We sell strength equipment to private households and have no machine for the upper back. We want a home lat pulldown machine that also serves for rowing from floor level.

1. Volume: 2,000 a year.
2. Cost: no more than EUR 270 to make, packed.
3. Users: up to 120 kg, sitting anywhere on the seat, without damage or tipping.
4. Load: about 50 kg at most, in steps of about 5 kg, starting at 7 kg or less. Changing it takes seconds and no lifting of weights.
5. Changing between the two exercises takes under half a minute and no tools.
6. At both stations the pull stays within 10% of the chosen weight, and the handle can travel at least 750 mm.
7. The seat and the hold-down for the thighs each adjust by at least 70 mm, lock positively and need no tools.
8. For rowing the user sits on the floor and needs firm support for the feet.
9. Space: it is used under a 2,400 mm ceiling, on a floor area of 1.9 x 1.3 m, including handles when parked or laid down.
10. Delivery: in pieces of no more than 15 kg and 2.3 m, bolted together at home by two people with spanners and hex keys.
11. Cables last 100,000 full pulls.
12. Surroundings: spare room or garage, with damp air and sweat but no rain.
13. Handles hang on ordinary 7 x 70 mm snap hooks, so that owners can fit their own.

Our shop is a general metal fabricator with sawing, machining, sheet and tube work, welding and coating. Around us are suppliers of castings, forgings, extrusions, plastics, rubber, foam, sintered parts, joinery, upholstery, plating, wire rope and fasteners.

## Design

**What the pull does to the machine**

1. Loads. A 50 kg load is about 500 N in the cable. With 5% for friction I use 530 N. A pulley that turns the cable right round carries twice that, about 1,060 N. A 120 kg user weighs 1,180 N; I use 1,300 N, also at the front edge of the seat.

**One set of weights for two handles**

2. One stack serves both stations. A second 50 kg stack would take more floor and money. Moving one cable between stations would cost the half minute. One cable with a handle at each end and the weights on a loop between them would halve the pull, so a 50 kg feel would need 100 kg of weights.

3. Two cables therefore meet at a floating block of two pulleys. In a pulldown the lower cable's stop rests on its keeper and holds the block, so the stack rises as far as the bar falls. In a row the upper stop rests on its guard. The handle draws the block down by half its own travel, and the loop above doubles that again. Nothing is re-hooked.

**Choosing 5 kg without lifting it**

4. A pin selects the load. Loose discs would be cheaper, but the user would have to lift them. Nine plates hang below a smaller top weight, which with the stem weighs about 5.8 kg and is the lightest load. Each plate weighs about 5.05 kg, so the total is 9 x 5.05 + 5.8 = 51 kg.

5. The plates are polyethylene shells filled with concrete. Cast iron would be about a third as thick, but there is height to spare and the cost limit decides. The stack is only 454 mm high. The plates lie with their 380 mm side across the machine. Turned lengthwise, they would add up to 208 mm to a length of about 1,700 mm and use up the slack in the 1.9 m limit.

6. The stem is 25 mm steel, cross-drilled 10.3 mm at the plates' 42 mm pitch. Countersinks of 14 mm lead in the pin.

**A tall frame in pieces one person can carry**

7. The frame is bolted from a base, a rear stabiliser, an upright and a top. Welded as one, the first, third and fourth would weigh about 18 kg, over the limit. The heaviest piece is now the upright frame, at about 8 kg. Saddles bent from 3 mm sheet, 51 mm inside, straddle the 50 mm tubes, and one M10 bolt draws each shut.

8. The tube is 50 x 50 x 2 mm steel. With the user on the seat's front edge, 97 mm behind the front stabiliser on a 1,157 mm span, the front stabiliser carries 1,300 x 1,060 / 1,157 = 1,191 N. At the seat post, 275 mm back, that bends the spine with 328 N m, or about 58 MPa. A thicker wall would only add cost.

9. The two 25 x 2 mm guide rods also carry the rear of the top frame, which saves a second upright. In a row, three strands of cable pull down behind the upright and put about 560 N on each rod, which would buckle at about 4,700 N.

**Keeping the pull honest**

10. All seven pulleys run on sealed 6200 bearings. The four pulleys of the upper cable together carry 6.5 times its pull. On plain 10 mm bolts with a friction of 0.25 they would add 6.5 x 0.25 x 5 / 39 = 21%, twice what is allowed.

11. The pulleys are 90 mm across, so the 5 mm cable bends round a 78 mm centre line, nearly 16 times its thickness. Smaller pulleys would bend it harder and cost cable life.

12. The beam is 50 x 70 mm. The rims run 3 mm under its roof, so the cable can't climb out. That puts the axles 2 + 3 + 45 = 50 mm below the top, which in a 50 mm tube would be its bottom edge.

**Holding the user**

13. The seat and the thigh rollers stand on 40 mm square posts in plastic guides. A bought spring plunger drops into a row of holes and screws in to take up play. It carries the seat in shear: 1,300 / 78.5 = 17 MPa. The seat has five holes at 35 mm, the rollers three at 40 mm.

14. Two 4 mm footplates swing up against a round bar, which takes the push. Swung down, their tips rest on the floor.

15. The wide bar is 25 x 3 mm tube, 1,173 mm over its grips; the floor width limits it. With hands 467 mm from the middle, the full stack gives 265 x 467 / 1,022 = 121 MPa. A chain lets each user set the starting height.

**Making 2,000 a year**

- Frame tubes: sawn, drilled, slotted, welded in jigs and powder-coated. Stock sections need no tooling. Closed tubes need vents.
- Saddles, lugs and flat plates: laser-cut, so no dies. Saddles are bent on the brake.
- Footplates: cut on the turret punch, which also embosses their treads.
- Stem, foot axle and threaded plugs: turned.
- Guard and keeper: bent rod, with an inside radius of at least one diameter.
- Posts, guide rods and pull bars: chromed, because they slide or are gripped.
- Weight shells (20,000 a year): blow-moulded and filled through a neck. They need draft and a parting line at mid-height. The scales for row and pulldown are to be hot-stamped on their rear faces, where the pin goes in.
- Pulleys (14,000): glass-filled nylon, moulded round the bearing.
- Bushes and spacers: sintered, with one step at most.
- Grips and buffers: moulded rubber, stretched 3% onto their tubes.
- Seat: plywood, moulded foam and sewn leathercloth.
- Bought: cables with swaged ends, chains, snap hooks, bearings, plungers, selector pin, bolts and tube plugs.

**Building it at home**

1. Set the rear stabiliser against the base; push on the caps and plugs.
2. Bolt on the upright.
3. Stand the rods in the rear stabiliser and bolt through base, stabiliser and rods; then lower buffers, plates, stem and top weight.
4. Bolt the top frame to upright and rods.
5. Thread the cables; fit the pulleys and the floating block.
6. Screw in the cable bolt and hook the lower cable to its anchor.
7. Fit the rollers, seat, knobs and footplates.
8. Hook on the handles, insert the pin and try the lightest load.

**Check against the brief**

1. Volume: not shown. The processes suit 2,000 a year, but the shop's welding and coating hours have to be worked out.
2. Cost: not shown; add it up, packed and with the cover, before release. One stack, concrete fill and stock tube serve it.
3. User: to be tested. By sum the spine sees about 58 MPa and the seat post 1,300 x 178 / 3,470 = 67 MPa, or at a front corner, bent both ways through its holes, 1,300 x (169 / 3,470 + 126 / 2,680) = 124 MPa. With the whole load on the front edge, a 6 mm seat plate alone would see 1,300 x 158 / 780 = 263 MPa, over its yield of 235 MPa, and would rely on the plywood board to share the bending. The plate is therefore 10 mm thick and sees 1,300 x 158 / 2,167 = 95 MPa on its own. The seat's front edge lies 97 mm inside the front stabiliser's axis, and its sides 135 mm from the middle, inside the stabiliser's 200 mm, so it does not tip. The plastic guides are to be tested at the highest setting, where they sit closest together.
4. Load: met, 51 kg in ten steps, 5.05 kg apart, from 5.8 kg, under the 7 kg allowed; only a pin is moved.
5. Changeover: no tools; the time is to be tested.
6. Pull: to be tested. At the pulldown the weight of the wide bar and its chain takes about 2.5 kg off the pull, which on a single scale would be 2.5 / 5.8 = 43% of the lightest load. The weights therefore need a second scale for the pulldown, 2.5 kg lower. At its lightest mark, 5.8 - 2.5 = 3.3 kg, 5% friction makes 0.05 x 5.8 / 3.3 = 9%, too near the limit to count on, so weigh the bar and chain and measure that pull before the scale is fixed. Otherwise I expect up to 5% friction, and the slant of the block's cables takes up to 4% off the row's lift. Half the block's 0.7 kg comes off the row's pull too, 0.35 / 5.8 = 6% of the lightest load; that makes 10% in all, so the row's scale must allow for it. Travel: met, about 1,080 mm at the row and 875 mm at the pulldown, down to the empty seat at its highest. A user's thighs take some of that, and hooking the chain shorter gives it back.
7. Adjustment: met, 140 mm for the seat and 80 mm for the rollers, against 70 mm; plungers lock both by hand.
8. Foot support: to be tested. The plates lean at 58 degrees, so soles need some grip. If they slip, the plates need a rubber facing.
9. Space: met, about 2,070 mm high, and 1,700 x 1,173 mm on the floor, which leaves 200 mm of length for the cover.
10. Delivery: met, 8 kg and 2,050 mm at most, against 15 kg and 2,300 mm, with spanner and hex-key fixings.
11. Cable life: to be tested.
12. Damp and sweat: coatings to be tested.
13. Snap hooks: met, both handles hang on 7 x 70 mm hooks.

Trade-offs, and points that stay open:
- The two highest seat settings leave only 98 and 63 mm under the raised rollers, too little for adult thighs. The sleeve must sit higher and the thigh post get a fourth hole, or the buyer must say that the three lower settings will do.
- On its whole chain the bar hangs about 950 mm above the seat, so a seated user must hook the chain shorter for a full pull.
- The wide bar has no hooks to park on. Hooks of 8 mm rod would yield at about 300 N each, and someone would hang from them. The bar stays on its chain above the seat, and under anyone who hangs from it, it sinks as the stack lifts. Letting go then drops the stack, so this waits for the buffers and cover.
- With the hands 467 mm from the middle, the wide bar takes a set at about 1.9 times the full stack. A 120 kg user hanging with the stack at its upper stop brings 1,180 / 530 = 2.2 times, or 270 MPa, so the tube must be S355.
- The buffers cushion a stack that is set down, not one dropped from high up. A handle let go drops it, so safety at the stack is missed. A full stack falling 1,080 mm brings 51 x 9.81 x 1.08 = 540 J, and even if the buffers could give their whole 24 mm, they would stop it with 540 / 0.024 = 22,500 N. They must be sized and tested for that fall, and a cover, which costs money and length, must keep hands out. Its fixings, its cost and the way in to the selector pin, which rises with the stack, have to be worked out.

**To do next**

1. Work out the buffers and the cover; the model below has no cover, no scales on the weights, and no buffers for a dropped stack, and its wide bar is still S235.
2. Release nothing before both scales, the rollers' height, the wide bar's steel, the buffers and the cover are settled.

design.py (build123d, millimetres) builds the pieces and their assembly, and ends with product, the parts list, where each made piece names the folder of its shop programs. Its other words: bodies: what moves as one, the first standing still; joins: how the copies of a body hold; joints: a tree, each at 0 in the pose drawn; stops: copies that meet at the end of a range; couples: gears, screws, belts and cables; cables: drawn only; order: each copy with the way it comes from, and how far; show: about six seconds of the product at work; seat: steadied by a rider; carries: the load of its use; yearly: how many are made in a year; spec: the ratings, loads, sizes and flows of such a product. Part 1 of 2:

FILE: design.py
"""Lat pulldown and low row tower with a 50 kg weight stack. The upright stands at x = 0, the stack behind it at +x."""
from math import asin, atan2, cos, degrees, hypot, radians, sin, tan

from build123d import *


# Stock and holes
TUBE, BEAM_H, POST, CORNER = 50, 70, 40, 4
WALL = 2
HALF = TUBE / 2
BAR, ROD, WIRE, SHEET, PLATE = 25, 8, 6, 3, 4
BOLT_HOLE, BUSH_HOLE, BAR_HOLE, KNOB_HOLE, VENT = 11, 16, 26, 17, 4
DRAFT, SLIP = 0.6, 0.3  # liners clear their tubes by SLIP a side
FORK_PLAY = 0.5  # a side, between a welded fork and what it straddles, until its bolt draws it shut
PLUG_L, RIBS, RIB = 8, (-2, -4.5, -7), 0.8
SOFT_BORE = 24.2  # foam and rubber are stretched 3% onto the 25 mm tube
SIDES = (-1, 1)

# Base
BASE_Z = 31
DECK = BASE_Z + HALF
NOSE_X, FRONT_X, REAR_X = -785, -642, 515
FRONT_L, REAR_L, FOOT_BAR_L = 400, 750, 285
SPINE_X = FRONT_X + HALF
SPINE_L, NOSE_L = REAR_X - HALF - PLATE - SPINE_X, FRONT_X - HALF - NOSE_X
FLANGE_L, ROD_Y = 168, 65
FOOT_BAR = Vector(-733, 0, DECK + BAR / 2)
SADDLE_W, SADDLE_REACH, SADDLE_R = TUBE + 2 * FORK_PLAY, 48, 5
SADDLE_TOP = HALF + SHEET
LUG_W, KEEPER_X, KEEPER_Y, ANCHOR_X = 36, -597, 17, 336
ANCHOR_H, EYE_RIM, EYE_HOLE = 26, 6, 18
CAP_L, CAP_WALL, CAP_SLOPE, CAP_LIP = 53, 3, 11, 4
CAP_BORE = 48.4  # the soft cap is stretched 1 to 3% onto its tube

# Footplates
AXLE = Vector(-758, 0, BASE_Z)
AXLE_L, FOOT_SLEEVE_L = 345, 146
AXLE_D, AXLE_HOLE, AXLE_THREAD, TAP_ROOM = 20, 20.5, 21, 4
FOOT_L, FOOT_W, FOOT_HEEL, FOOT_R = 200, 136, 4, 15
TREAD_L, TREAD_W, TREAD_H, TREAD_PITCH = 23, 5, 1, 26
TREADS = [(-22 - TREAD_PITCH * i, TREAD_PITCH * j, 45 * (-1) ** (i + j)) for i in range(7) for j in range(-2, 3)]
FOOT_DROP = BAR / 2 + PLATE
FOOT_TILT = degrees(asin(BASE_Z / hypot(FOOT_L, FOOT_DROP)) - atan2(FOOT_DROP, FOOT_L))
FOOT_SWING = 180 + FOOT_TILT - degrees(atan2(FOOT_BAR.Z - AXLE.Z, FOOT_BAR.X - AXLE.X) + asin(TREAD_H / (FOOT_BAR - AXLE).length))

# Upright, seat and rollers
BEAM_Z, SEAT_X, THIGH_X = 1990, -367, -100
FRAME_Z, TOP_BOLT_Z = BASE_Z + SADDLE_TOP, BEAM_Z - SADDLE_TOP
UPRIGHT_GAP = 1.5  # the upright's sawn end bears in the bends of the top saddle
UPRIGHT_L, SOCKET_L, SLEEVE_L = BEAM_Z - SHEET - UPRIGHT_GAP - FRAME_Z, 281, 125
BRACE_Z, STUB_Z, SLEEVE_Z = 206, 442, 384
BRACE_L, STUB_L = -SEAT_X - TUBE, -THIGH_X - TUBE
CABLE_SLOT_L, CABLE_SLOT_W, CABLE_SLOT_Z = 52, 20, 94
SEAT_PIN_Z, SEAT_PITCH, SEAT_HOLES = 288, 35, range(-2, 3)
THIGH_PIN_Z, THIGH_PITCH, THIGH_HOLES = 442, 40, range(-2, 1)
SEAT_POST_Z, SEAT_POST_L = 185, 246
THIGH_POST_Z, THIGH_POST_L = 287, 350
THIGH_DROP = 47  # unpinned, until the rollers lie on the liner
LINER_W, LINER_RIM, LINER_SKIRT = 55.5, 3, 18
LINER_L, LINER_PLAY = 42, 0.35
GLIDE_W, GLIDE_BORE = 45.4, 40.3
CATCH, CATCH_W, CATCH_Z, CATCH_HOLE, CATCH_HOLE_Z = 0.8, 6, -9, 10, -12.5  # the snap hook of a liner or glide, and its hole from the tube's end
KNOB_NUT_D, KNOB_NUT_L, KNOB_THREAD, KNOB_PULL = 24, 16, 16, 10
SEAT_L, SEAT_FRONT, SEAT_REAR, SEAT_R, SEAT_AHEAD = 330, 270, 215, 32, 13
SEAT_EDGE, PIPING = 6, 4
BOARD, FOAM, VINYL, HEM = 12, 45, 1, 20
ALLOWANCE, CORD_HEM, CORD_D = 6, 12, 2  # cloth that goes into a seam, and round a draw cord
STAPLES = 14
SEAT_SEAM = BOARD + FOAM - SEAT_EDGE
SEAT_PLATE, SEAT_PLATE_T, SEAT_HOLE, T_NUT_HOLE = (190, 130), 10, 9, 10
SEAT_Z = SEAT_POST_Z + SEAT_POST_L + SEAT_PLATE_T
SEAT_BOLTS = [(75 * i, 45 * j) for i in SIDES for j in SIDES]
ROLLER_Z, ROLLER_D, ROLLER_L, ROLLER_R, ROLLER_Y = 607, 110, 188, 16, 24
ROLLER_CAP_D, PLEATS, PLEAT_R = 90, 18, 4.2
ROLLER_BAR_L, ROLLER_HOLE, CAP_SKIN, COVER_HOLE = 418, 25.5, 2.5, 28
ROLLER_HOLE_Z = ROLLER_Z - THIGH_POST_Z + (ROLLER_HOLE - BAR) / 2  # the bar is welded as it lies in the bottom of its hole
NUT_D, NUT_L, NUT_FLANGE, NUT_FLANGE_D = 20.6, 20, 3, 22  # the weld lies in the step round the flange, inside the tube's diameter

# Top frame
BEAM_X, CROSS_L = -335, 260
BEAM_L = REAR_X - HALF - BEAM_X
TOP = BEAM_Z + BEAM_H
GUARD_Y, GUARD_R, GUARD_RAMP, GUARD_RISE = 17, 47, 22, 45

# Pulleys
PULLEY_D, PULLEY_W, CABLE_D, WRAP_R = 90, 22, 5, 39
BEARING_BORE, BEARING_D, BEARING_W, RING_D = 10, 30, 9, 16.4  # sealed bearing 6200-2RS
HUB_W, BEARING_LIP = 26, 1.2  # over a bearing and its two spacers; the pulley's grip on the outer ring
BUSH_D, BUSH_SPIGOT, BUSH_BORE, BUSH_FLANGE = 20, 15.6, 10.3, 2
SLOT_L, SLOT_W, SLOT_LEAD = 102, 28, 10
RIM_GAP = 3  # under the beam's roof: less than the cable, which so can't leave its groove
LOW_Z, HIGH_Z = 115, TOP - WALL - RIM_GAP - PULLEY_D / 2
FLOAT_TOP, FLOAT_LEAN = Vector(284, 0, 1686), 7
FLOAT_W, FLOAT_END, FLOAT_SPAN, FLOAT_PITCH = 36, 20, 150, 20
FLOAT_HOLES = [0] + [FLOAT_SPAN + FLOAT_PITCH * k for k in range(-2, 2)]
PULLEYS = {
    "front pulley": Vector(-260, 0, HIGH_Z),
    "middle pulley": Vector(124, 0, HIGH_Z),
    "rear pulley": Vector(REAR_X - WRAP_R, 0, HIGH_Z),
    "upright pulley": Vector(0, 0, LOW_Z),
    "row pulley": Vector(-545, 0, LOW_Z),
    "upper floating pulley": FLOAT_TOP,
    "lower floating pulley": FLOAT_TOP + Vector(0, 0, -FLOAT_SPAN).rotate(Axis.Y, FLOAT_LEAN),
}
FRONT_P, MIDDLE_P, REAR_P, UPRIGHT_P, ROW_P, UPPER_P, LOWER_P = PULLEYS.values()
BEAM_SLOTS = [c.X + s * SLOT_LEAD / 2 - BEAM_X for c, s in [(FRONT_P, -1), (MIDDLE_P, 1), (REAR_P, -1)]]  # each is longer where the cable slants out
CROSS_SLOT_H, CROSS_SLOT_R = 67, 8

# Weight stack
ROD_Z = BASE_Z - HALF + WALL
ROD_L = TOP - WALL - NUT_FLANGE - ROD_Z
BUFFER_D, BUFFER_H = 50, 24
STACK_Z, PLATES, PITCH = DECK + BUFFER_H, 9, 42
WEIGHT_L, WEIGHT_W, WEIGHT_CUT, WEIGHT_TAPER, WEIGHT_R = 380, 172, 42, 4, 3
TOP_WEIGHT_Z, TOP_WEIGHT_L, TOP_WEIGHT_W, TOP_WEIGHT_H, TOP_WEIGHT_TAPER = STACK_Z + PLATES * PITCH, 274, 90, 76, (14, 6)
SHELL, GUIDE_BORE, STEM_BORE, TOP_BORE, BORE_DRAFT = 2, 26.5, 27, 26, 2  # the waists of the bores centre the stem
TOP_MOUTH = 38
CHANNEL, PIN_Z = 16, 7  # as wide as high; the pin still enters if all plates are 0.4 too thick or too thin
TOP_CHANNEL = 11  # keeps the stem from turning
DENTS = [(42 * i, y * j) for i in SIDES for j in SIDES for y in (70, 138)] + [(0, 150 * j) for j in SIDES]
NECK_D, NECK_L, FILL_PLUG_L, FILL_SHRINK = 24, 7, 6, 0.25
STEM_Z, STEM_L, STEM_TIP, STEM_TIP_D, STEM_THREAD = 60, 807, 16, 14, 48
STEM_HOLES = [STACK_Z + PIN_Z + PITCH * k - STEM_Z for k in range(18) if k != PLATES]
STEM_PIN_Z, STEM_PIN_D, STEM_PIN_L = TOP_WEIGHT_Z + TOP_CHANNEL - 5, 10, 80
SELECTOR_HOLE, SELECTOR_SINK = 10.3, 14  # the countersinks lead in the pin and its detent ball
SELECTOR_D, SELECTOR_TIP, DETENT_D, DETENT_RISE = 9.9, 44, 4, 1.5
DETENT_Y, DETENT_BEYOND = (SELECTOR_D - DETENT_D) / 2 + DETENT_RISE, BAR / 2 + 1
LIFTED = 6  # plates above the selector pin, which goes in from behind
STROKE, LAT_STROKE = 1084, 948  # until the cable bolt meets the rear pulley; until the bar, on its whole chain, meets the seat

# Bars, chains and cable ends
LAT_KNEE, LAT_LEG, LAT_ANGLE, LAT_R, LAT_BARE = 400, 200, 30, 75, 212
LAT_WALL = 3
ROW_L, ROW_BARE, GRIP_D, GRIP_END = 440, 65, 32, 10
BAR_LUG_H = 34
BAR_EYE = BAR / 2 + BAR_LUG_H + (EYE_HOLE + EYE_RIM) / 2
LINK_D, LINK_L, LINK_W, LINK_PLAY = 4.5, 24, 9, 0.2
SNAP_D, SNAP_SMALL, SNAP_LARGE, SNAP_CENTRES, SNAP_SEAT = 7, 9.5, 13.5, 40, 1.7
SNAP_SPAN = SNAP_SEAT + SNAP_CENTRES + SNAP_LARGE - (SNAP_D + LINK_D) / 2 - LINK_PLAY
BALL_D, BALL_L, DISC_D, DISC, RING_R, END_L = 40, 22, 36, 2, 9, 50
# The upper stop lies flat on the guard's ramp, square to its cable and 5 mm outside the pulley's rim
LAT_HEADING = -90 - GUARD_RAMP
LAT_END = FRONT_P + Vector(-WRAP_R, 0, -GUARD_R - WIRE / 2).rotate(Axis.Y, GUARD_RAMP)
ROW_END = Vector(KEEPER_X - ROD / 2, 0, 78)
ROW_RISE = 30
# Headings from the cable's eye: snap hook, links, snap hook; 0 is +x and 90 is up
LAT_CHAIN = [-90] * 15
ROW_CHAIN = [168, 173, 189, 199, 216, 225, 225, 215, 200, 182, 176, 168, 180]

CUT = Mode.SUBTRACT
UP, DOWN, AHEAD, BEHIND, NEAR, FAR = (0, 0, 1), (0, 0, -1), (-1, 0, 0), (1, 0, 0), (0, -1, 0), (0, 1, 0)
ON_FLOOR = (Align.CENTER, Align.CENTER, Align.MIN)


def way(heading):
    return Vector(cos(radians(heading)), 0, sin(radians(heading)))


def box_tube(plane, length, w=TUBE, h=TUBE):
    with BuildPart() as p:
        with BuildSketch(plane):
            RectangleRounded(w, h, CORNER)
            RectangleRounded(w - 2 * WALL, h - 2 * WALL, CORNER - WALL, mode=CUT)
        extrude(amount=length)
    return p.part


def round_tube(length, d=BAR, bore=BAR - 2 * WALL):
    with BuildPart() as p:
        with BuildSketch():
            Circle(d / 2)
            Circle(bore / 2, mode=CUT)
        extrude(amount=length)
    return p.part


def holes(plane, points, d, both=True):
    """Drills from the middle of a tube through both walls, or through one."""
    with BuildPart() as p:
        with BuildSketch(plane):
            with Locations(*points):
                Circle(d / 2)
        extrude(amount=BEAM_H, both=both)
    return p.part


def turned(profile):
    """A closed (radius, z) profile, revolved about z."""
    with BuildPart() as p:
        with BuildSketch(Plane.XZ):
            Polygon(*profile, align=None)
        revolve(axis=Axis.Z)
    return p.part


def bent(corners, radii, d=WIRE, bore=0):
    with BuildPart() as p:
        with BuildLine() as path:
            FilletPolyline(*corners, radius=radii)
        with BuildSketch(Plane(corners[0], z_dir=Vector(corners[1]) - Vector(corners[0]))):
            Circle(d / 2)
            if bore:
                Circle(bore / 2, mode=CUT)
        sweep(path=path.wire())
    return p.part


def mirrored(corners):
    return corners + [Vector(c.X, -c.Y, c.Z) for c in reversed(corners)]


ALONG_Y = Plane((0, 0, 0), x_dir=(1, 0, 0), z_dir=FAR)
DOWNWARD = Plane((0, 0, 0), x_dir=(1, 0, 0), z_dir=DOWN)

# Corners and bend radii of the bent pieces
KEEPER = mirrored([Vector(ROW_P.X - LUG_W / 2 - KEEPER_X, -KEEPER_Y, LOW_Z - ROD / 2 - DECK), Vector(0, -KEEPER_Y, LOW_Z - ROD / 2 - DECK), Vector(0, -KEEPER_Y, ROD / 2)]), [12] * 4
GUARD_Z = BEAM_Z - WIRE / 2 - HIGH_Z  # from the front pulley's axis, which its rails run round
GUARD_NOSE, GUARD_TAIL = (Vector((GUARD_R + GUARD_Z * cos(radians(a))) / sin(radians(a)), -GUARD_Y, GUARD_Z) for a in (-GUARD_RAMP, GUARD_RISE))
GUARD_KNEE = Vector(0, -GUARD_Y, 0) + way((GUARD_RISE - GUARD_RAMP) / 2 - 90) * GUARD_R / cos(radians(GUARD_RISE + GUARD_RAMP) / 2)
GUARD = mirrored([GUARD_TAIL + Vector(20, 0, 0), GUARD_TAIL, GUARD_KNEE, GUARD_NOSE]), [9, GUARD_R, 9, 9, GUARD_R, 9]
LAT_DOWN = Vector(0, cos(radians(LAT_ANGLE)), -sin(radians(LAT_ANGLE)))
LAT_TIP = Vector(0, LAT_KNEE, 0) + LAT_DOWN * LAT_LEG
LAT_PATH = mirrored([LAT_TIP, Vector(0, LAT_KNEE, 0)]), [LAT_R] * 2


# ---- Base


def make_spine():
    with BuildPart() as p:
        add(box_tube(Plane.YZ, SPINE_L))
        add(holes(Plane.XZ, [(x - SPINE_X, 0) for x in (SEAT_X, 0)], BOLT_HOLE), mode=CUT)
    return p.part


def make_front_stabiliser():
    return box_tube(ALONG_Y.offset(-FRONT_L / 2), FRONT_L)


def make_rear_stabiliser():
    with BuildPart() as p:
        add(box_tube(ALONG_Y.offset(-REAR_L / 2), REAR_L))
        add(holes(Plane.YZ, [(s * ROD_Y, 0) for s in SIDES], BOLT_HOLE), mode=CUT)
        add(holes(Plane.XY, [(0, y) for y in (-ROD_Y, 0, ROD_Y)], BAR_HOLE, both=False), mode=CUT)  # seats of the guide rods, and room for the stem as the buffers give
    return p.part


def make_nose():
    with BuildPart() as p:
        add(box_tube(Plane.YZ, NOSE_L))
        add(holes(Plane.XZ, [(AXLE.X - NOSE_X, 0)], AXLE_HOLE), mode=CUT)
    return p.part


def make_foot_bar():
    return round_tube(FOOT_BAR_L)


def make_flange():
    """One is welded to the spine; the other is loose, and backs the bolts behind the stabiliser."""
    with BuildPart() as p:
        with BuildSketch():
            RectangleRounded(FLANGE_L, TUBE, 4)
            with GridLocations(2 * ROD_Y, 0, 2, 1):
                Circle(BOLT_HOLE / 2, mode=CUT)
        extrude(amount=PLATE)
    return p.part


def make_saddle():
    """Straddles a frame tube from above, with its bolt on the y axis."""
    with BuildPart() as p:
        with BuildSketch(Plane.YZ.offset(-HALF)):
            for grow, mode in (SHEET, Mode.ADD), (0, CUT):
                with Locations((0, HALF + grow)):
                    RectangleRounded(SADDLE_W + 2 * grow, 2 * TUBE, SHEET + grow, align=(Align.CENTER, Align.MAX), mode=mode)
            split(bisect_by=Plane.ZX.offset(HALF - SADDLE_REACH))
        extrude(amount=TUBE)
        fillet(p.edges().filter_by(Axis.Y).group_by(Axis.Z)[0], SADDLE_R)
        add(holes(Plane.XZ, [(0, 0)], BOLT_HOLE), mode=CUT)
    return p.part


def lug(base, height, radius, hole, thickness):
    """A plate that stands on y = 0 and ends in a round head about its hole."""
    lean = asin(radius / hypot(base / 2, height)) - atan2(base / 2, height)
    x, y = radius * cos(lean), height - radius * sin(lean)
    with BuildPart() as p:
        with BuildSketch():
            with BuildLine():
                Polyline((-x, y), (-base / 2, 0), (base / 2, 0), (x, y))
                ThreePointArc((x, y), (0, height + radius), (-x, y))
            make_face()
            with Locations((0, height)):
                Circle(hole / 2, mode=CUT)
        extrude(amount=thickness / 2, both=True)
    return p.part


def make_pulley_lug():
    return lug(LUG_W, LOW_Z - DECK, LUG_W / 2, BOLT_HOLE, SHEET)


def make_anchor_tab():
    return lug(40, ANCHOR_H, EYE_HOLE / 2 + EYE_RIM, EYE_HOLE, PLATE)


def make_keeper():
    return bent(*KEEPER, ROD)


def make_foot_cap():
    """The tube comes from +y and ends at y = 0."""
    top = DECK + CAP_WALL
    with BuildPart() as p:
        with BuildSketch(Plane.XY.offset(CAP_LIP)):
            with Locations((0, (CAP_L - CAP_WALL - CAP_SLOPE) / 2)):
                RectangleRounded(TUBE + 9, CAP_L + CAP_WALL + CAP_SLOPE, 2)
        with BuildSketch(Plane.XY.offset(top)):
            with Locations((0, (CAP_L - 1 - CAP_WALL) / 2)):
                RectangleRounded(TUBE + 5.5, CAP_L - 1 + CAP_WALL, 2)
        loft()
        fillet(p.edges().group_by(Axis.Z)[-1], 1.5)
        with BuildSketch():
            with Locations((0, (CAP_L - CAP_SLOPE - 6) / 2)):
                RectangleRounded(TUBE + 15, CAP_L + CAP_SLOPE + 7, 4)
        extrude(amount=CAP_LIP, taper=2)
        with BuildSketch():  # recess under the sole
            with Locations((0, (CAP_L - CAP_SLOPE - 4) / 2)):
                RectangleRounded(TUBE + 8, CAP_L + CAP_SLOPE - 2, 3)
        extrude(amount=2.5, taper=10, mode=CUT)
        add(cap_pocket(), mode=CUT)
    return p.part


def cap_pocket():
    with BuildPart() as p:
        with BuildSketch(ALONG_Y.shift_origin((0, 0, BASE_Z))):
            RectangleRounded(CAP_BORE, CAP_BORE, CORNER - (TUBE - CAP_BORE) / 2)
        extrude(amount=CAP_L + 10, taper=-DRAFT)
        extrude(p.faces().sort_by(Axis.Y)[0], amount=CAP_SLOPE, taper=DRAFT)
        split(bisect_by=Plane((0, 0, DECK), z_dir=(0, DECK, -CAP_SLOPE)))
    return p.part


# ---- Footplates


def make_foot_axle():
    with BuildPart() as p:
        Cylinder(AXLE_D / 2, AXLE_L)
        chamfer(p.edges().filter_by(GeomType.CIRCLE), 0.5)
        with Locations(Plane.XY.offset(AXLE_L / 2), DOWNWARD.offset(AXLE_L / 2)):
            Hole(5, AXLE_THREAD)  # M10
            Hole(4.25, AXLE_THREAD + TAP_ROOM)
    return p.part


def make_foot_sleeve():
    return round_tube(FOOT_SLEEVE_L)


def make_footplate():
    with BuildPart() as p:
        with BuildSketch() as s:
            with Locations(((FOOT_HEEL - FOOT_L) / 2, 0)):
                Rectangle(FOOT_L + FOOT_HEEL, FOOT_W)
            fillet(s.vertices().group_by(Axis.X)[0], FOOT_R)
        extrude(amount=PLATE)
        for z, mode in (PLATE, Mode.ADD), (0, CUT):  # the treads are embossed from below
            with BuildSketch(Plane.XY.offset(z)):
                with Locations(*[Location((x, y), angle) for x, y, angle in TREADS]):
                    SlotOverall(TREAD_L + 2 * TREAD_H, TREAD_W + 2 * TREAD_H)
            extrude(amount=TREAD_H, taper=45, mode=mode)
    return p.part


# ---- Upright frame


def make_upright():
    with BuildPart() as p:
        add(box_tube(Plane.XY, UPRIGHT_L))
        add(holes(Plane.XZ, [(0, LOW_Z - FRAME_Z)], BUSH_HOLE), mode=CUT)
        add(holes(Plane.XZ, [(0, TOP_BOLT_Z - FRAME_Z)], BOLT_HOLE), mode=CUT)
        with BuildSketch(Plane.YZ):
            with Locations((0, LOW_Z - FRAME_Z)):
                SlotOverall(SLOT_L, SLOT_W, rotation=90)
        extrude(amount=HALF, both=True, mode=CUT)
    return p.part


def make_seat_socket():
    with BuildPart() as p:
        add(box_tube(Plane.XY, SOCKET_L))
        add(holes(ALONG_Y, [(0, FRAME_Z - SEAT_PIN_Z)], KNOB_HOLE, both=False), mode=CUT)
        add(holes(Plane.YZ, [(0, SOCKET_L + CATCH_HOLE_Z)], CATCH_HOLE, both=False), mode=CUT)
        with BuildSketch(Plane.YZ):
            with Locations((0, CABLE_SLOT_Z - FRAME_Z)):
                SlotOverall(CABLE_SLOT_L, CABLE_SLOT_W, rotation=90)
        extrude(amount=HALF, both=True, mode=CUT)
    return p.part


def tie(length):
    with BuildPart() as p:
        add(box_tube(Plane.YZ, length))
        add(holes(DOWNWARD, [(length / 2, 0)], VENT, both=False), mode=CUT)
    return p.part


def make_brace():
    return tie(BRACE_L)


def make_stub():
    return tie(STUB_L)

def make_sleeve():
    with BuildPart() as p:
        add(box_tube(Plane.XY, SLEEVE_L))
        add(holes(Plane.YZ.offset(-BEAM_H), [(0, THIGH_PIN_Z - SLEEVE_Z)], KNOB_HOLE, both=False), mode=CUT)
        add(holes(Plane.YZ, [(0, -CATCH_HOLE_Z), (0, SLEEVE_L + CATCH_HOLE_Z)], CATCH_HOLE, both=False), mode=CUT)
    return p.part


def make_knob_nut():
    with BuildPart() as p:
        add(round_tube(KNOB_NUT_L, KNOB_NUT_D, KNOB_THREAD))  # M16 x 1.5
        chamfer(p.edges().filter_by(GeomType.CIRCLE).group_by(Axis.Z)[-1].sort_by(SortBy.RADIUS)[-1], 1)
    return p.part


def catch(x):
    """A snap hook for a tube whose wall lies at x."""
    with BuildPart() as p:
        with BuildSketch(Plane.XZ):
            Polygon((x + 1, CATCH_Z), (x - CATCH, CATCH_Z), (x - CATCH, CATCH_Z - 1), (x + 1, CATCH_Z - 7), align=None)
        extrude(amount=CATCH_W / 2, both=True)
    return p.part


def catch_window(x):
    """Opens the skirt over the snap hook, so that the mould needs no slide."""
    with BuildPart() as p:
        with BuildSketch(Plane.XY.offset(CATCH_Z)):
            with Locations((x - CATCH, 0)):
                Rectangle(10, CATCH_W, align=(Align.MIN, Align.CENTER))
        extrude(amount=LINER_RIM - CATCH_Z, taper=-DRAFT)
    return p.part


def make_liner():
    """Sits astride the end of a frame tube, at z = 0, snaps into a hole in its rear wall, and guides a post."""
    with BuildPart() as p:
        with BuildSketch(Plane.XY.offset(-LINER_SKIRT)):
            RectangleRounded(LINER_W, LINER_W, CORNER + 2.5)
        extrude(amount=LINER_SKIRT + LINER_RIM, taper=DRAFT)
        fillet(p.edges().group_by(Axis.Z)[-1], 2)
        with BuildSketch():
            RectangleRounded(TUBE + 2 * SLIP, TUBE + 2 * SLIP, CORNER)
        extrude(amount=-LINER_SKIRT, taper=-DRAFT, mode=CUT)
        with BuildSketch():
            RectangleRounded(TUBE - 2 * (WALL + SLIP), TUBE - 2 * (WALL + SLIP), CORNER - WALL)
        extrude(amount=-LINER_L, taper=DRAFT)
        with BuildSketch(Plane.XY.offset(LINER_RIM)):
            RectangleRounded(POST + 2 * LINER_PLAY, POST + 2 * LINER_PLAY, CORNER - 1)
        extrude(amount=-LINER_L - LINER_RIM, taper=-DRAFT, mode=CUT)
        add(catch(HALF))
        add(catch_window(HALF), mode=CUT)
    return p.part


def make_glide():
    """Snaps over the seat post's foot, at z = 0, guides it in the socket, and stops it under the knob's barrel."""
    with BuildPart() as p:
        with BuildSketch(Plane.XY.offset(-LINER_SKIRT)):
            RectangleRounded(GLIDE_W, GLIDE_W, CORNER + 2)
        extrude(amount=LINER_SKIRT + LINER_RIM, taper=DRAFT)
        fillet(p.edges().group_by(Axis.Z)[-1], 2)
        with BuildSketch():
            RectangleRounded(GLIDE_BORE, GLIDE_BORE, CORNER)
        extrude(amount=-LINER_SKIRT, taper=-DRAFT, mode=CUT)
        with PolarLocations(0, 2):
            add(catch(POST / 2))
            add(catch_window(POST / 2), mode=CUT)
    return p.part


# ---- Seat


def make_seat_post():
    with BuildPart() as p:
        add(box_tube(Plane.XY, SEAT_POST_L, POST, POST))
        add(holes(Plane.XZ, [(0, SEAT_PIN_Z - SEAT_POST_Z + k * SEAT_PITCH) for k in SEAT_HOLES], BOLT_HOLE), mode=CUT)
        add(holes(Plane.YZ, [(0, -CATCH_HOLE_Z)], CATCH_HOLE), mode=CUT)
    return p.part


def make_seat_plate():
    with BuildPart() as p:
        with BuildSketch():
            RectangleRounded(*SEAT_PLATE, 12)
            with Locations(*SEAT_BOLTS):
                Circle(SEAT_HOLE / 2, mode=CUT)
        extrude(amount=SEAT_PLATE_T)
    return p.part


def seat_outline(grow=0):
    with BuildSketch() as s:
        Polygon((-SEAT_L / 2, -SEAT_FRONT / 2), (SEAT_L / 2, -SEAT_REAR / 2), (SEAT_L / 2, SEAT_REAR / 2), (-SEAT_L / 2, SEAT_FRONT / 2), align=None)
        fillet(s.vertices(), SEAT_R)
        if grow:
            offset(amount=grow)
    return s.sketch


def seat_pad(grow=0):
    with BuildPart() as p:
        extrude(seat_outline(grow), amount=BOARD + FOAM + grow)
        fillet(p.edges().group_by(Axis.Z)[-1], SEAT_EDGE + grow)
    return p.part


def make_seat_board():
    with BuildPart() as p:
        extrude(seat_outline(), amount=BOARD)
        add(holes(Plane.XY, SEAT_BOLTS, T_NUT_HOLE), mode=CUT)
    return p.part


def make_seat_foam():
    with BuildPart() as p:
        add(seat_pad())
        split(bisect_by=Plane.XY.offset(BOARD))
    return p.part


def make_seat_top():
    with BuildPart() as p:
        add(seat_pad(VINYL))
        add(seat_pad(), mode=CUT)
        split(bisect_by=Plane.XY.offset(SEAT_SEAM))
    return p.part


def make_seat_border():
    """The boxing strip, sewn to the top panel and turned in under the board."""
    with BuildPart() as p:
        extrude(Pos(0, 0, -VINYL) * seat_outline(VINYL), amount=SEAT_SEAM + VINYL)
        extrude(seat_outline(), amount=SEAT_SEAM, mode=CUT)
        extrude(seat_outline(-HEM), amount=-VINYL, mode=CUT)
    return p.part


def make_piping():
    with BuildPart() as p:
        extrude(seat_outline(VINYL + PIPING / 2), amount=PIPING / 2, both=True)
        fillet(p.edges().filter_by(Axis.Z, reverse=True), PIPING / 2 - 0.2)
        extrude(seat_outline(VINYL), amount=PIPING, both=True, mode=CUT)
    return p.part


# ---- Thigh rollers


def make_thigh_post():
    with BuildPart() as p:
        add(box_tube(Plane.XY, THIGH_POST_L, POST, POST))
        add(holes(Plane.YZ, [(0, THIGH_PIN_Z - THIGH_POST_Z + k * THIGH_PITCH) for k in THIGH_HOLES], BOLT_HOLE), mode=CUT)
        add(holes(Plane.XZ, [(0, ROLLER_HOLE_Z)], ROLLER_HOLE), mode=CUT)
    return p.part


def make_roller_bar():
    return round_tube(ROLLER_BAR_L)


def make_tube_nut():  # TIG-welded into the end of a 25 mm tube and tapped M10
    r, end = NUT_D / 2, NUT_FLANGE - NUT_L
    return turned([(5, NUT_FLANGE), (5, end), (r - 1, end), (r, end + 1), (r, 0), (NUT_FLANGE_D / 2, 0), (NUT_FLANGE_D / 2, NUT_FLANGE)])


def roller(inset):
    with BuildPart() as p:
        with Locations((0, 0, ROLLER_L / 2)):
            Cylinder(ROLLER_D / 2 - inset, ROLLER_L - 2 * inset)
        fillet(p.edges().filter_by(GeomType.CIRCLE), ROLLER_R - inset)
    return p.part


def make_roller_foam():
    with BuildPart() as p:
        add(roller(VINYL))
        Cylinder(SOFT_BORE / 2, ROLLER_L, align=ON_FLOOR, mode=CUT)
    return p.part


def gathered(inset):
    """The roller with the pleats of its cover: long ones at the inner end, short ones round the cap."""
    x = ROLLER_D / 2 - ROLLER_R
    with BuildPart() as pleats:
        with BuildLine(Plane.XZ) as path:
            FilletPolyline((BAR / 2 + 9, 6), (x - 10, 2.2), (x + 10.5, 2.2), (x + 10.5, ROLLER_R + 2), radius=(8, 12))
        with BuildSketch(Plane(path.line @ 0, z_dir=path.line % 0)):
            Circle(PLEAT_R - inset)
        sweep(path=path.wire())
        with Locations((x + 1, 0, ROLLER_L - ROLLER_R - 0.6)):
            Torus(ROLLER_R + 0.3 - PLEAT_R, PLEAT_R - inset, rotation=(90, 0, 0))
    with BuildPart() as p:
        add(roller(inset))
        with PolarLocations(0, PLEATS):
            add(pleats.part)
        Cylinder(COVER_HOLE / 2 + VINYL - inset, 2 * (PLEAT_R - 2.2))  # the drawn-in hem
    return p.part


def make_roller_cover():
    """A sewn sleeve, pulled over the foam; a cord gathers its inner end, and the cap clamps the outer one."""
    with BuildPart() as p:
        add(gathered(0))
        add(gathered(VINYL), mode=CUT)
        Cylinder(COVER_HOLE / 2, 2 * ROLLER_L, mode=CUT)
    return p.part


def make_roller_cap():
    r = ROLLER_CAP_D / 2
    with BuildPart() as p:
        with BuildSketch(Plane.XZ):
            with BuildLine():
                Polyline((r - 12, 4), (14, 0), (BOLT_HOLE / 2, 0), (BOLT_HOLE / 2 + 0.05, CAP_SKIN), (13.5, CAP_SKIN), (r - 12.5, 4 + CAP_SKIN))
                ThreePointArc((r - 12.5, 4 + CAP_SKIN), (r - 5, 5.2), (r - 0.05, 1.5))
                Polyline((r - 0.05, 1.5), (r, 0), (r - 3, 0))
                ThreePointArc((r - 3, 0), (r - 6.5, 3), (r - 12, 4))
            make_face()
        revolve(axis=Axis.Z)
    return p.part


# ---- Top frame


def make_beam():
    with BuildPart() as p:
        add(box_tube(Plane.YZ, BEAM_L, TUBE, BEAM_H))
        add(holes(Plane.XZ, [(c.X - BEAM_X, c.Z - BEAM_Z - BEAM_H / 2) for c in (FRONT_P, MIDDLE_P, REAR_P)], BUSH_HOLE), mode=CUT)
        with BuildSketch():
            with Locations(*[(x, 0) for x in BEAM_SLOTS]):
                SlotOverall(SLOT_L + SLOT_LEAD, SLOT_W)
        extrude(amount=-BEAM_H, mode=CUT)
    return p.part


def make_cross_tube():
    with BuildPart() as p:
        add(box_tube(Plane.XZ.offset(-CROSS_L / 2), CROSS_L, TUBE, BEAM_H))
        add(holes(Plane.XY, [(0, s * ROD_Y) for s in SIDES], BOLT_HOLE, both=False), mode=CUT)
        add(holes(DOWNWARD, [(0, s * ROD_Y) for s in SIDES], BAR_HOLE, both=False), mode=CUT)
        with BuildSketch():  # the rear pulley reaches in through the floor and the front wall
            with Locations((REAR_P.X - REAR_X, 0)):
                SlotOverall(SLOT_L, SLOT_W)
        extrude(amount=-BEAM_H, mode=CUT)
        with BuildSketch(Plane.YZ):
            with Locations((0, -BEAM_H / 2)):
                RectangleRounded(SLOT_W, 2 * CROSS_SLOT_H, CROSS_SLOT_R)
        extrude(amount=-HALF, mode=CUT)
    return p.part


def make_guard():
    return bent(*GUARD)


# ---- Pulleys


def make_pulley():
    """Moulded round its bearing, with a lip over each face of the outer ring."""
    r, w, root, seat = PULLEY_D / 2, PULLEY_W / 2, WRAP_R - CABLE_D / 2, BEARING_D / 2
    side = [(seat, BEARING_W / 2), (seat - BEARING_LIP, BEARING_W / 2), (seat - BEARING_LIP + 0.1, 6.5), (seat + 3.3, 6.5), (seat + 3.6, 2.8), (25, 2.8), (26, 1.8), (root - 3, 1.8), (root - 1.5, 4.5), (r - 3.5, w), (r - 0.8, w), (r, w - 0.8), (r, w - 3), (root + 1.2, 2.4)]
    with BuildPart() as p:
        with BuildSketch(Plane.XZ):
            with BuildLine():
                Polyline(*side[::-1], *[(a, -b) for a, b in side])
                ThreePointArc(side[-1], (root, 0), (side[-1][0], -side[-1][1]))
            make_face()
        revolve(axis=Axis.Z)
    return p.part


def make_spacer():  # one each side of the inner ring of an open pulley
    return round_tube((HUB_W - BEARING_W) / 2, BUSH_SPIGOT, BUSH_BORE)


def make_bush():  # goes in through the side of a frame tube and bears on a pulley's inner ring
    length = HALF - BEARING_W / 2
    return turned([(BUSH_BORE / 2, -length), (BUSH_SPIGOT / 2, -length), (BUSH_SPIGOT / 2, 0), (BUSH_D / 2, 0), (BUSH_D / 2, BUSH_FLANGE), (BUSH_BORE / 2, BUSH_FLANGE)])


def make_floating_plate():
    with BuildPart() as p:
        with BuildSketch():
            with Locations((0, -FLOAT_HOLES[-1] / 2)):
                RectangleRounded(FLOAT_W, FLOAT_HOLES[-1] + 2 * FLOAT_END, 14)
            with Locations(*[(0, -y) for y in FLOAT_HOLES]):
                Circle(BOLT_HOLE / 2, mode=CUT)
        extrude(amount=SHEET / 2, both=True)
    return p.part


# ---- Weight stack


def make_guide_rod():
    with BuildPart() as p:
        add(round_tube(ROD_L))
        add(holes(Plane.YZ, [(0, BASE_Z - ROD_Z)], BOLT_HOLE), mode=CUT)  # the flange's bolt passes through
    return p.part


def make_buffer():
    with BuildPart() as p:
        add(round_tube(BUFFER_H, BUFFER_D, SOFT_BORE))
        fillet(p.edges().filter_by(GeomType.CIRCLE).group_by(Axis.Z)[-1].sort_by(SortBy.RADIUS)[-1], 3)
    return p.part


def weight(top, inset):
    """The outside of a weight, or with an inset the room in its shell."""
    w, l, h, cut, (dx, dy) = (TOP_WEIGHT_W, TOP_WEIGHT_L, TOP_WEIGHT_H, 4, TOP_WEIGHT_TAPER) if top else (WEIGHT_W, WEIGHT_L, PITCH, WEIGHT_CUT, (WEIGHT_TAPER,) * 2)
    bore, mouth, channel = (TOP_BORE, TOP_MOUTH, TOP_CHANNEL) if top else (STEM_BORE, STEM_BORE, CHANNEL)
    slope = h / 2 * tan(radians(BORE_DRAFT))
    with BuildPart() as p:
        for z, k in (inset, 1 - 2 * inset / h), (h / 2, 0), (h - inset, 1 - 2 * inset / h):
            with BuildSketch(Plane.XY.offset(z)) as s:
                Rectangle(w - 2 * (k * dx + inset), l - 2 * (k * dy + inset))
                chamfer(s.vertices(), cut - 0.6 * (inset if top else k * dx + inset))
        loft(ruled=True)
        for y, d, above in (-ROD_Y, GUIDE_BORE, GUIDE_BORE), (0, bore, mouth), (ROD_Y, GUIDE_BORE, GUIDE_BORE):
            r = d / 2 + inset
            with Locations((0, y)):
                add(turned([(0, 0), (r + slope, 0), (r, h / 2), (above / 2 + inset + slope, h), (0, h)]), mode=CUT)
        fillet(p.edges().group_by(Axis.Z)[0] + p.edges().group_by(Axis.Z)[-1], WEIGHT_R - inset)
        with BuildSketch(Plane.XZ if top else Plane.YZ) as s:  # channel for the stem's cross pin, or for the selector pin
            SlotCenterToCenter(channel, channel + 2 * inset, rotation=90)
            with Locations((0, inset - channel / 2 - 0.2)):
                Rectangle(2 * channel, channel)
            fillet(s.vertices().sort_by_distance((0, inset - 2))[:2], WEIGHT_R - inset)
        extrude(amount=ROD_Y if top else w, both=True, mode=CUT)
        if not top:
            with Locations(*[(x, y, h + 7) for x, y in DENTS]):  # they key the fill
                Sphere(10 + inset, rotation=(90, 0, 0), mode=CUT)
        with Locations(neck(top)):
            r, z = NECK_D / 2 - inset, -NECK_L + 2 - 0.4 * inset
            add(turned([(0, 0), (r, 0), (r, z), (r + 5, z - 5), (r + 5, z - 10), (0, z - 10)]))
    return p.part


def neck(top):
    """The mouth of a weight's filling neck."""
    l, h = (TOP_WEIGHT_L, TOP_WEIGHT_H) if top else (WEIGHT_L, PITCH)
    return Plane((0, l / 2 + NECK_L, h / 2), x_dir=BEHIND, z_dir=FAR).location


def shell(top):
    with BuildPart() as p:
        add(weight(top, 0))
        add(weight(top, SHELL), mode=CUT)
    return p.part


def fill(top):
    with BuildPart() as p:
        add(weight(top, SHELL + FILL_SHRINK))
        split(bisect_by=Plane(neck(top)).offset(-FILL_PLUG_L), keep=Keep.BOTTOM)
    return p.part


def make_weight_shell():
    return shell(False)


def make_weight_fill():
    return fill(False)


def make_top_weight_shell():
    return shell(True)


def make_top_weight_fill():
    return fill(True)


def make_fill_plug():
    r = NECK_D / 2 - SHELL
    return turned([(0, 0), (r - 1.6, 0), (r - 1.5, -FILL_PLUG_L), (r - 0.1, -FILL_PLUG_L), (r, 0), (NECK_D / 2, 0), (NECK_D / 2 - 0.1, 1.5), (0, 1.5)])


def make_stem():
    with BuildPart() as p:
        add(turned([(0, 0), (STEM_TIP_D / 2, 0), (BAR / 2, STEM_TIP), (BAR / 2, STEM_L), (0, STEM_L)]))
        with Locations(*[Plane((s * BAR / 2, 0, z), z_dir=(s, 0, 0)) for z in STEM_HOLES for s in SIDES]):
            CounterSinkHole(SELECTOR_HOLE / 2, SELECTOR_SINK / 2, BAR, 90)
        add(holes(Plane.XZ, [(0, STEM_PIN_Z - STEM_Z)], STEM_PIN_D), mode=CUT)
        with Locations((0, 0, STEM_L)):
            Hole(6, STEM_THREAD)  # M12 for the cable bolt
            Hole(5.125, STEM_THREAD + TAP_ROOM)
    return p.part


# ---- Bars


def make_lat_bar():
    return bent(*LAT_PATH, BAR, BAR - 2 * LAT_WALL)


def make_row_bar():
    return round_tube(ROW_L)


def make_bar_lug():
    return lug(44, BAR_LUG_H, EYE_HOLE / 2 + EYE_RIM, EYE_HOLE, PLATE)


def grip_end():
    with BuildPart() as p:
        Cylinder(GRIP_D / 2, GRIP_END, align=ON_FLOOR)
        fillet(p.edges().sort_by(Axis.Z)[-1], GRIP_END - 0.5)
    return p.part


def make_lat_grip():
    with BuildPart() as p:
        add(bent([(0, LAT_BARE, 0), (0, LAT_KNEE, 0), LAT_TIP], LAT_R, GRIP_D, SOFT_BORE))
        with Locations(Plane(LAT_TIP, x_dir=BEHIND, z_dir=LAT_DOWN)):
            add(grip_end())
    return p.part


def make_row_grip():
    with BuildPart() as p:
        add(round_tube(ROW_L / 2 - ROW_BARE, GRIP_D, SOFT_BORE))
        with Locations((0, 0, ROW_L / 2 - ROW_BARE)):
            add(grip_end())
    return p.part


# ---- Bought parts


def hexagon(flats, height):
    with BuildPart() as p:
        with BuildSketch():
            RegularPolygon(flats / 2, 6, major_radius=False)
        extrude(amount=height)
        add(turned([(0, 0), (flats / 2, 0), (flats * 0.58, 1), (flats * 0.58, height - 1), (flats / 2, height), (0, height)]), mode=Mode.INTERSECT)
    return p.part


def make_bolt(length, d=10, flats=16, head=6.4):
    with BuildPart() as p:
        add(hexagon(flats, head))
        with BuildSketch():
            Circle(d / 2)
        extrude(amount=-length)
    return p.part


def make_button_screw():
    with BuildPart() as p:
        add(turned([(0, -20), (5, -20), (5, 0), (8.75, 0), (8.75, 0.8), (7.9, 2.2), (6, 4.2), (3.5, 5.5), (0, 5.5)]))
        with BuildSketch(Plane.XY.offset(2)):
            RegularPolygon(3, 6, major_radius=False)
        extrude(amount=4, mode=CUT)
    return p.part


def make_lock_nut():
    with BuildPart() as p:
        add(hexagon(16, 8.4))
        add(turned([(0, 8.4), (7.5, 8.4), (6.4, 11.4), (0, 11.4)]))
        Hole(5)
    return p.part


def make_jam_nut():
    with BuildPart() as p:
        add(hexagon(18, 6))
        Hole(6)
    return p.part


def make_plug(w, h, corner=CORNER):
    """Ribbed insert for a tube of w x h, whose end is at z = 0."""
    layers = [(WALL, WALL, 0, Mode.ADD), (0, PLUG_L, WALL + 1, Mode.ADD), *[(z, RIB, WALL, Mode.ADD) for z in RIBS], (0, PLUG_L, WALL + 2.5, CUT)]
    with BuildPart() as p:
        for z, length, inset, mode in layers:  # the ribs are 0.5 a side larger when free, and drawn as fitted
            with BuildSketch(Plane.XY.offset(z)):
                if corner == w / 2:
                    Circle(corner - inset)
                else:
                    RectangleRounded(w - 2 * inset, h - 2 * inset, max(corner - inset, 0.5))
            extrude(amount=-length, mode=mode)
    return p.part


def make_draw_cord():
    return Torus(COVER_HOLE / 2 + VINYL + CORD_D / 2, CORD_D / 2)


def make_t_nut():
    return turned([(4, -10), (T_NUT_HOLE / 2, -10), (T_NUT_HOLE / 2, 0), (11, 0), (11, 1.5), (4, 1.5)])


def make_staple():
    with BuildPart() as p:
        Box(11, 1, 8.6, align=ON_FLOOR)
        with Locations((0, 0, 0.6)):
            Box(9.8, 1, 8, align=ON_FLOOR, mode=CUT)
    return p.part


def make_lock_barrel():
    """Its end, at z = 0, bears on the post."""
    return round_tube(25, KNOB_THREAD, 10.2)


def make_lock_knob():
    with BuildPart() as p:
        add(turned([(0, -8), (4, -8), (5, -7), (5, 25), (11, 25), (12, 29), (20, 30), (20, 45), (16, 49), (0, 49)]))
        with Locations((0, 0, 39)):
            with PolarLocations(22, 8):
                Cylinder(5, 24, mode=CUT)
    return p.part

def make_selector_pin():
    """The stem's axis crosses it at z = 0."""
    r = SELECTOR_D / 2
    with BuildPart() as p:
        add(turned([(0, -SELECTOR_TIP), (r - 1.5, -SELECTOR_TIP), (r, 3 - SELECTOR_TIP), (r, WEIGHT_W / 2), (11, WEIGHT_W / 2), (11, WEIGHT_W / 2 + 12), (0, WEIGHT_W / 2 + 12)]))
        with Locations((0, 0, WEIGHT_W / 2 + 22)):
            Sphere(16)
        with Locations(Plane((r, 0, -DETENT_BEYOND), z_dir=BEHIND)):
            Hole(DETENT_D / 2 + 0.05, DETENT_D + 1.5)
    return p.part


def make_detent_ball():
    return Sphere(DETENT_D / 2)


def make_cable_end():
    """Swaged eye with a steel disc each side of the ball; the cable leaves at the origin toward -x."""
    with BuildPart() as p:
        with BuildSketch():
            Polygon((0, 0), (0, DISC_D / 2), (DISC, DISC_D / 2), (DISC, 5), (DISC + BALL_L, 5), (DISC + BALL_L, DISC_D / 2), (2 * DISC + BALL_L, DISC_D / 2),
                    (2 * DISC + BALL_L + 1, 5), (END_L - 2 * RING_R, 2.5), (END_L - 2 * RING_R, 0), align=None)
        revolve(axis=Axis.X)
        with Locations((END_L - RING_R, 0)):
            Torus(RING_R, WIRE / 2)
    return p.part


def make_stop_ball():
    with BuildPart() as p:
        with BuildSketch():
            with BuildLine():
                Polyline((DISC, DISC_D / 2), (DISC, 5), (DISC + BALL_L, 5), (DISC + BALL_L, DISC_D / 2))
                ThreePointArc((DISC + BALL_L, DISC_D / 2), (DISC + BALL_L / 2, BALL_D / 2), (DISC, DISC_D / 2))
            make_face()
        revolve(axis=Axis.X)
    return p.part


def make_anchor_eye():
    with BuildPart() as p:
        with Locations((END_L - RING_R, 0)):
            Torus(RING_R, WIRE / 2)
        with BuildSketch():
            Polygon((8, 0), (8, 4.5), (END_L - 2 * RING_R - 4, 4.5), (END_L - 2 * RING_R, 2.5), (END_L - 2 * RING_R, 0), align=None)
        revolve(axis=Axis.X)
    return p.part


def loop(start, end, r1, r2):
    """The centre line of a link in the xy plane, round two centres on the x axis."""
    lean = asin((r2 - r1) / (end - start))
    x, y = -sin(lean), cos(lean)
    a, b = (start + r1 * x, r1 * y), (end + r2 * x, r2 * y)
    with BuildLine() as path:
        Line(a, b)
        ThreePointArc(b, (end + r2, 0), (b[0], -b[1]))
        Line((b[0], -b[1]), (a[0], -a[1]))
        ThreePointArc((a[0], -a[1]), (start - r1, 0), a)
    return path.wire()


def ring(path, d):
    straight = path.edges().filter_by(GeomType.LINE)[0]
    with BuildPart() as p:
        with BuildSketch(Plane(straight @ 0, x_dir=UP, z_dir=straight % 0)):
            Circle(d / 2)
        sweep(path=path)
    return p.part


def make_chain_link():
    x, r = (LINK_L - LINK_W) / 2, (LINK_W + LINK_D) / 2
    return ring(loop(-x, x, r, r), LINK_D)


def make_snap_hook():
    path = loop(SNAP_SEAT, SNAP_SEAT + SNAP_CENTRES, SNAP_SMALL, SNAP_LARGE)
    gate = path.edges().filter_by(GeomType.LINE).sort_by(Axis.Y)[-1]
    with BuildPart() as p:
        add(ring(path, SNAP_D))
        with Locations(*[Plane(gate @ k, z_dir=gate % k) for k in (0.12, 0.88)]):  # the sprung gate is drawn shut, between two seams
            add(round_tube(0.8, SNAP_D + 2, SNAP_D - 1.2), mode=CUT)
    return p.part


# ---- Places


def facing(point, direction):
    """Puts a piece's z axis along a direction, with its y axis upright if that direction is level."""
    direction = Vector(direction)
    return Plane(point, x_dir=BEHIND if direction.Z else Vector(UP).cross(direction), z_dir=direction).location


def headed(point, heading, on_edge=False):
    return Location(point, (0, -heading, 0)) * Rot(90 * on_edge, 0, 0)


def chain_pivots(start, headings):
    """The flat links turn in the hooks, and in the links on edge between them."""
    spans = [SNAP_SPAN] + [LINK_L - LINK_D - 2 * LINK_PLAY if k % 2 else LINK_L + LINK_D for k in range(len(headings) - 2)] + [SNAP_SPAN]
    points = [start]
    for span, heading in zip(spans, headings):
        points.append(points[-1] + way(heading) * span)
    return points


LAT_PIVOTS = chain_pivots(LAT_END + way(LAT_HEADING) * END_L, LAT_CHAIN)
ROW_PIVOTS = chain_pivots(ROW_END + Vector(AHEAD) * END_L, ROW_CHAIN)
CHAINS = {"lat": (LAT_PIVOTS, LAT_CHAIN), "row": (ROW_PIVOTS, ROW_CHAIN)}
ROW_LIE = 180 + degrees(asin((ROW_PIVOTS[-1].Z - GRIP_D / 2) / BAR_EYE))
ANCHOR_PIVOT = Vector(ANCHOR_X, 0, DECK + ANCHOR_H + (EYE_HOLE + EYE_RIM) / 2)
ANCHOR_END = ANCHOR_PIVOT + Vector(UP) * (SNAP_SPAN - 0.75 + END_L)
STEM_TOP = Vector(REAR_X, 0, STEM_Z + STEM_L)
SELECTOR = Vector(REAR_X, 0, STACK_Z + (PLATES - LIFTED) * PITCH + PIN_Z)
DETENT = SELECTOR + Vector(-DETENT_BEYOND, DETENT_Y, 0)
KNOBS = [(Vector(SEAT_X, 0, SEAT_PIN_Z), Vector(FAR)), (Vector(THIGH_X, 0, THIGH_PIN_Z), Vector(AHEAD))]
SADDLES = [Vector(SEAT_X, 0, BASE_Z), Vector(0, 0, BASE_Z), Vector(0, 0, TOP_BOLT_Z)]
LUG_GAP = HUB_W + 2 * FORK_PLAY
# Through bolts: middle, the side of the head, and the grip between the washers
WASHER, AXLE_WASHER, END_LOCK, SEAT_LOCK = 2, 2.5, 2.2, 2
LONG_BOLT, SHORT_BOLT, BOLT_THREAD = 75, 50, 26
LONG_BOLTS = [(c, Vector(NEAR), TUBE + 2 * BUSH_FLANGE) for c in (FRONT_P, MIDDLE_P, REAR_P, UPRIGHT_P)]
LONG_BOLTS += [(c, Vector(FAR if c.X else NEAR), SADDLE_W + 2 * SHEET) for c in SADDLES]
LONG_BOLTS += [(Vector(REAR_X, s * ROD_Y, BASE_Z), Vector(AHEAD), TUBE + 2 * PLATE) for s in SIDES]
SHORT_BOLTS = [(c, Vector(NEAR), gap + 2 * SHEET) for c, gap in [(ROW_P, LUG_GAP), (UPPER_P, HUB_W), (LOWER_P, HUB_W)]]
BOLTS = LONG_BOLTS + SHORT_BOLTS

if __name__ == "__main__":
    ACROSS = [Vector(NEAR), Vector(FAR)]
    lat, row = Location(LAT_PIVOTS[-1] + Vector(DOWN) * BAR_EYE), headed(ROW_PIVOTS[-1] + way(ROW_LIE) * BAR_EYE, ROW_LIE + 90)
    seat, rollers, foot = Pos(SEAT_X - SEAT_AHEAD, 0, SEAT_Z), Vector(THIGH_X, 0, ROLLER_Z), headed(AXLE, FOOT_TILT)
    weights = [Pos(REAR_X, 0, STACK_Z + k * PITCH) for k in range(PLATES)]
    top_weight = Pos(REAR_X, 0, TOP_WEIGHT_Z)
    saddle, pulley_lug, foot_cap, beam_plug, round_plug = make_saddle(), make_pulley_lug(), make_foot_cap(), make_plug(TUBE, BEAM_H), make_plug(BAR, BAR, BAR / 2)
    footplate, foot_sleeve, knob_nut, liner = make_footplate(), make_foot_sleeve(), make_knob_nut(), make_liner()
    piping, tube_nut, roller_foam, roller_cover, roller_cap = make_piping(), make_tube_nut(), make_roller_foam(), make_roller_cover(), make_roller_cap()
    pulley, spacer, bush, floating_plate, guide_rod, buffer = make_pulley(), make_spacer(), make_bush(), make_floating_plate(), make_guide_rod(), make_buffer()
    weight_shell, weight_fill, fill_plug = make_weight_shell(), make_weight_fill(), make_fill_plug()
    bar_lug, lat_grip, row_grip, link, snap_hook = make_bar_lug(), make_lat_grip(), make_row_grip(), make_chain_link(), make_snap_hook()
    cable_end, stop_ball, lock_barrel, lock_knob, t_nut = make_cable_end(), make_stop_ball(), make_lock_barrel(), make_lock_knob(), make_t_nut()
    long_bolt, short_bolt, end_bolt, seat_bolt = make_bolt(LONG_BOLT), make_bolt(SHORT_BOLT), make_bolt(20), make_bolt(25, 8, 13, 5.3)
    button_screw, lock_nut, washer, axle_washer = make_button_screw(), make_lock_nut(), round_tube(WASHER, 20, 10.5), round_tube(AXLE_WASHER, 30, 10.5)
    flange, end_lock, seat_lock = make_flange(), round_tube(END_LOCK, 18.1, 10.2), round_tube(SEAT_LOCK, 14.8, 8.2)
    draw_cord, staple, hem = make_draw_cord(), make_staple(), seat_outline(-HEM * 0.6).wire()
    inner_ring, outer_ring = round_tube(BEARING_W, RING_D, BEARING_BORE), round_tube(BEARING_W, BEARING_D, RING_D + 0.2)
    assembly = Compound(children=[
        Pos(SPINE_X, 0, BASE_Z) * make_spine(),  # Spine-1
        Pos(FRONT_X, 0, BASE_Z) * make_front_stabiliser(),  # Front stabiliser-1
        Pos(REAR_X, 0, BASE_Z) * make_rear_stabiliser(),  # Rear stabiliser-1
        Pos(NOSE_X, 0, BASE_Z) * make_nose(),  # Nose-1
        facing(FOOT_BAR + Vector(NEAR) * FOOT_BAR_L / 2, FAR) * make_foot_bar(),  # Foot bar-1
        facing((REAR_X - HALF, 0, BASE_Z), AHEAD) * flange,  # Flange-1
        facing((REAR_X + HALF, 0, BASE_Z), BEHIND) * flange,  # Flange-2
        *[facing(Vector(ROW_P.X, 0, DECK) + a * (LUG_GAP + SHEET) / 2, a) * pulley_lug for a in ACROSS],  # Pulley lug
        Pos(KEEPER_X, 0, DECK) * make_keeper(),  # Keeper-1
        facing((ANCHOR_X, 0, DECK), AHEAD) * make_anchor_tab(),  # Anchor tab-1
        *[Location((x, s * l / 2, 0), (0, 0, 90 + 90 * s)) * foot_cap for x, l in [(FRONT_X, FRONT_L), (REAR_X, REAR_L)] for s in SIDES],  # Foot cap
        facing((NOSE_X, 0, BASE_Z), AHEAD) * make_plug(TUBE, TUBE),  # Nose plug-1
        *[facing(FOOT_BAR + a * FOOT_BAR_L / 2, a) * round_plug for a in ACROSS],  # Round plug
        facing(AXLE, FAR) * make_foot_axle(),  # Foot axle-1
        *[facing(AXLE + a * (AXLE_L / 2 + HALF - FOOT_SLEEVE_L) / 2, a) * foot_sleeve for a in ACROSS],  # Foot sleeve
        *[foot * Pos(0, s * (AXLE_L - FOOT_W - 4) / 2, -FOOT_DROP) * footplate for s in SIDES],  # Footplate
        *[facing(AXLE + a * AXLE_L / 2, a) * axle_washer for a in ACROSS],  # Axle washer
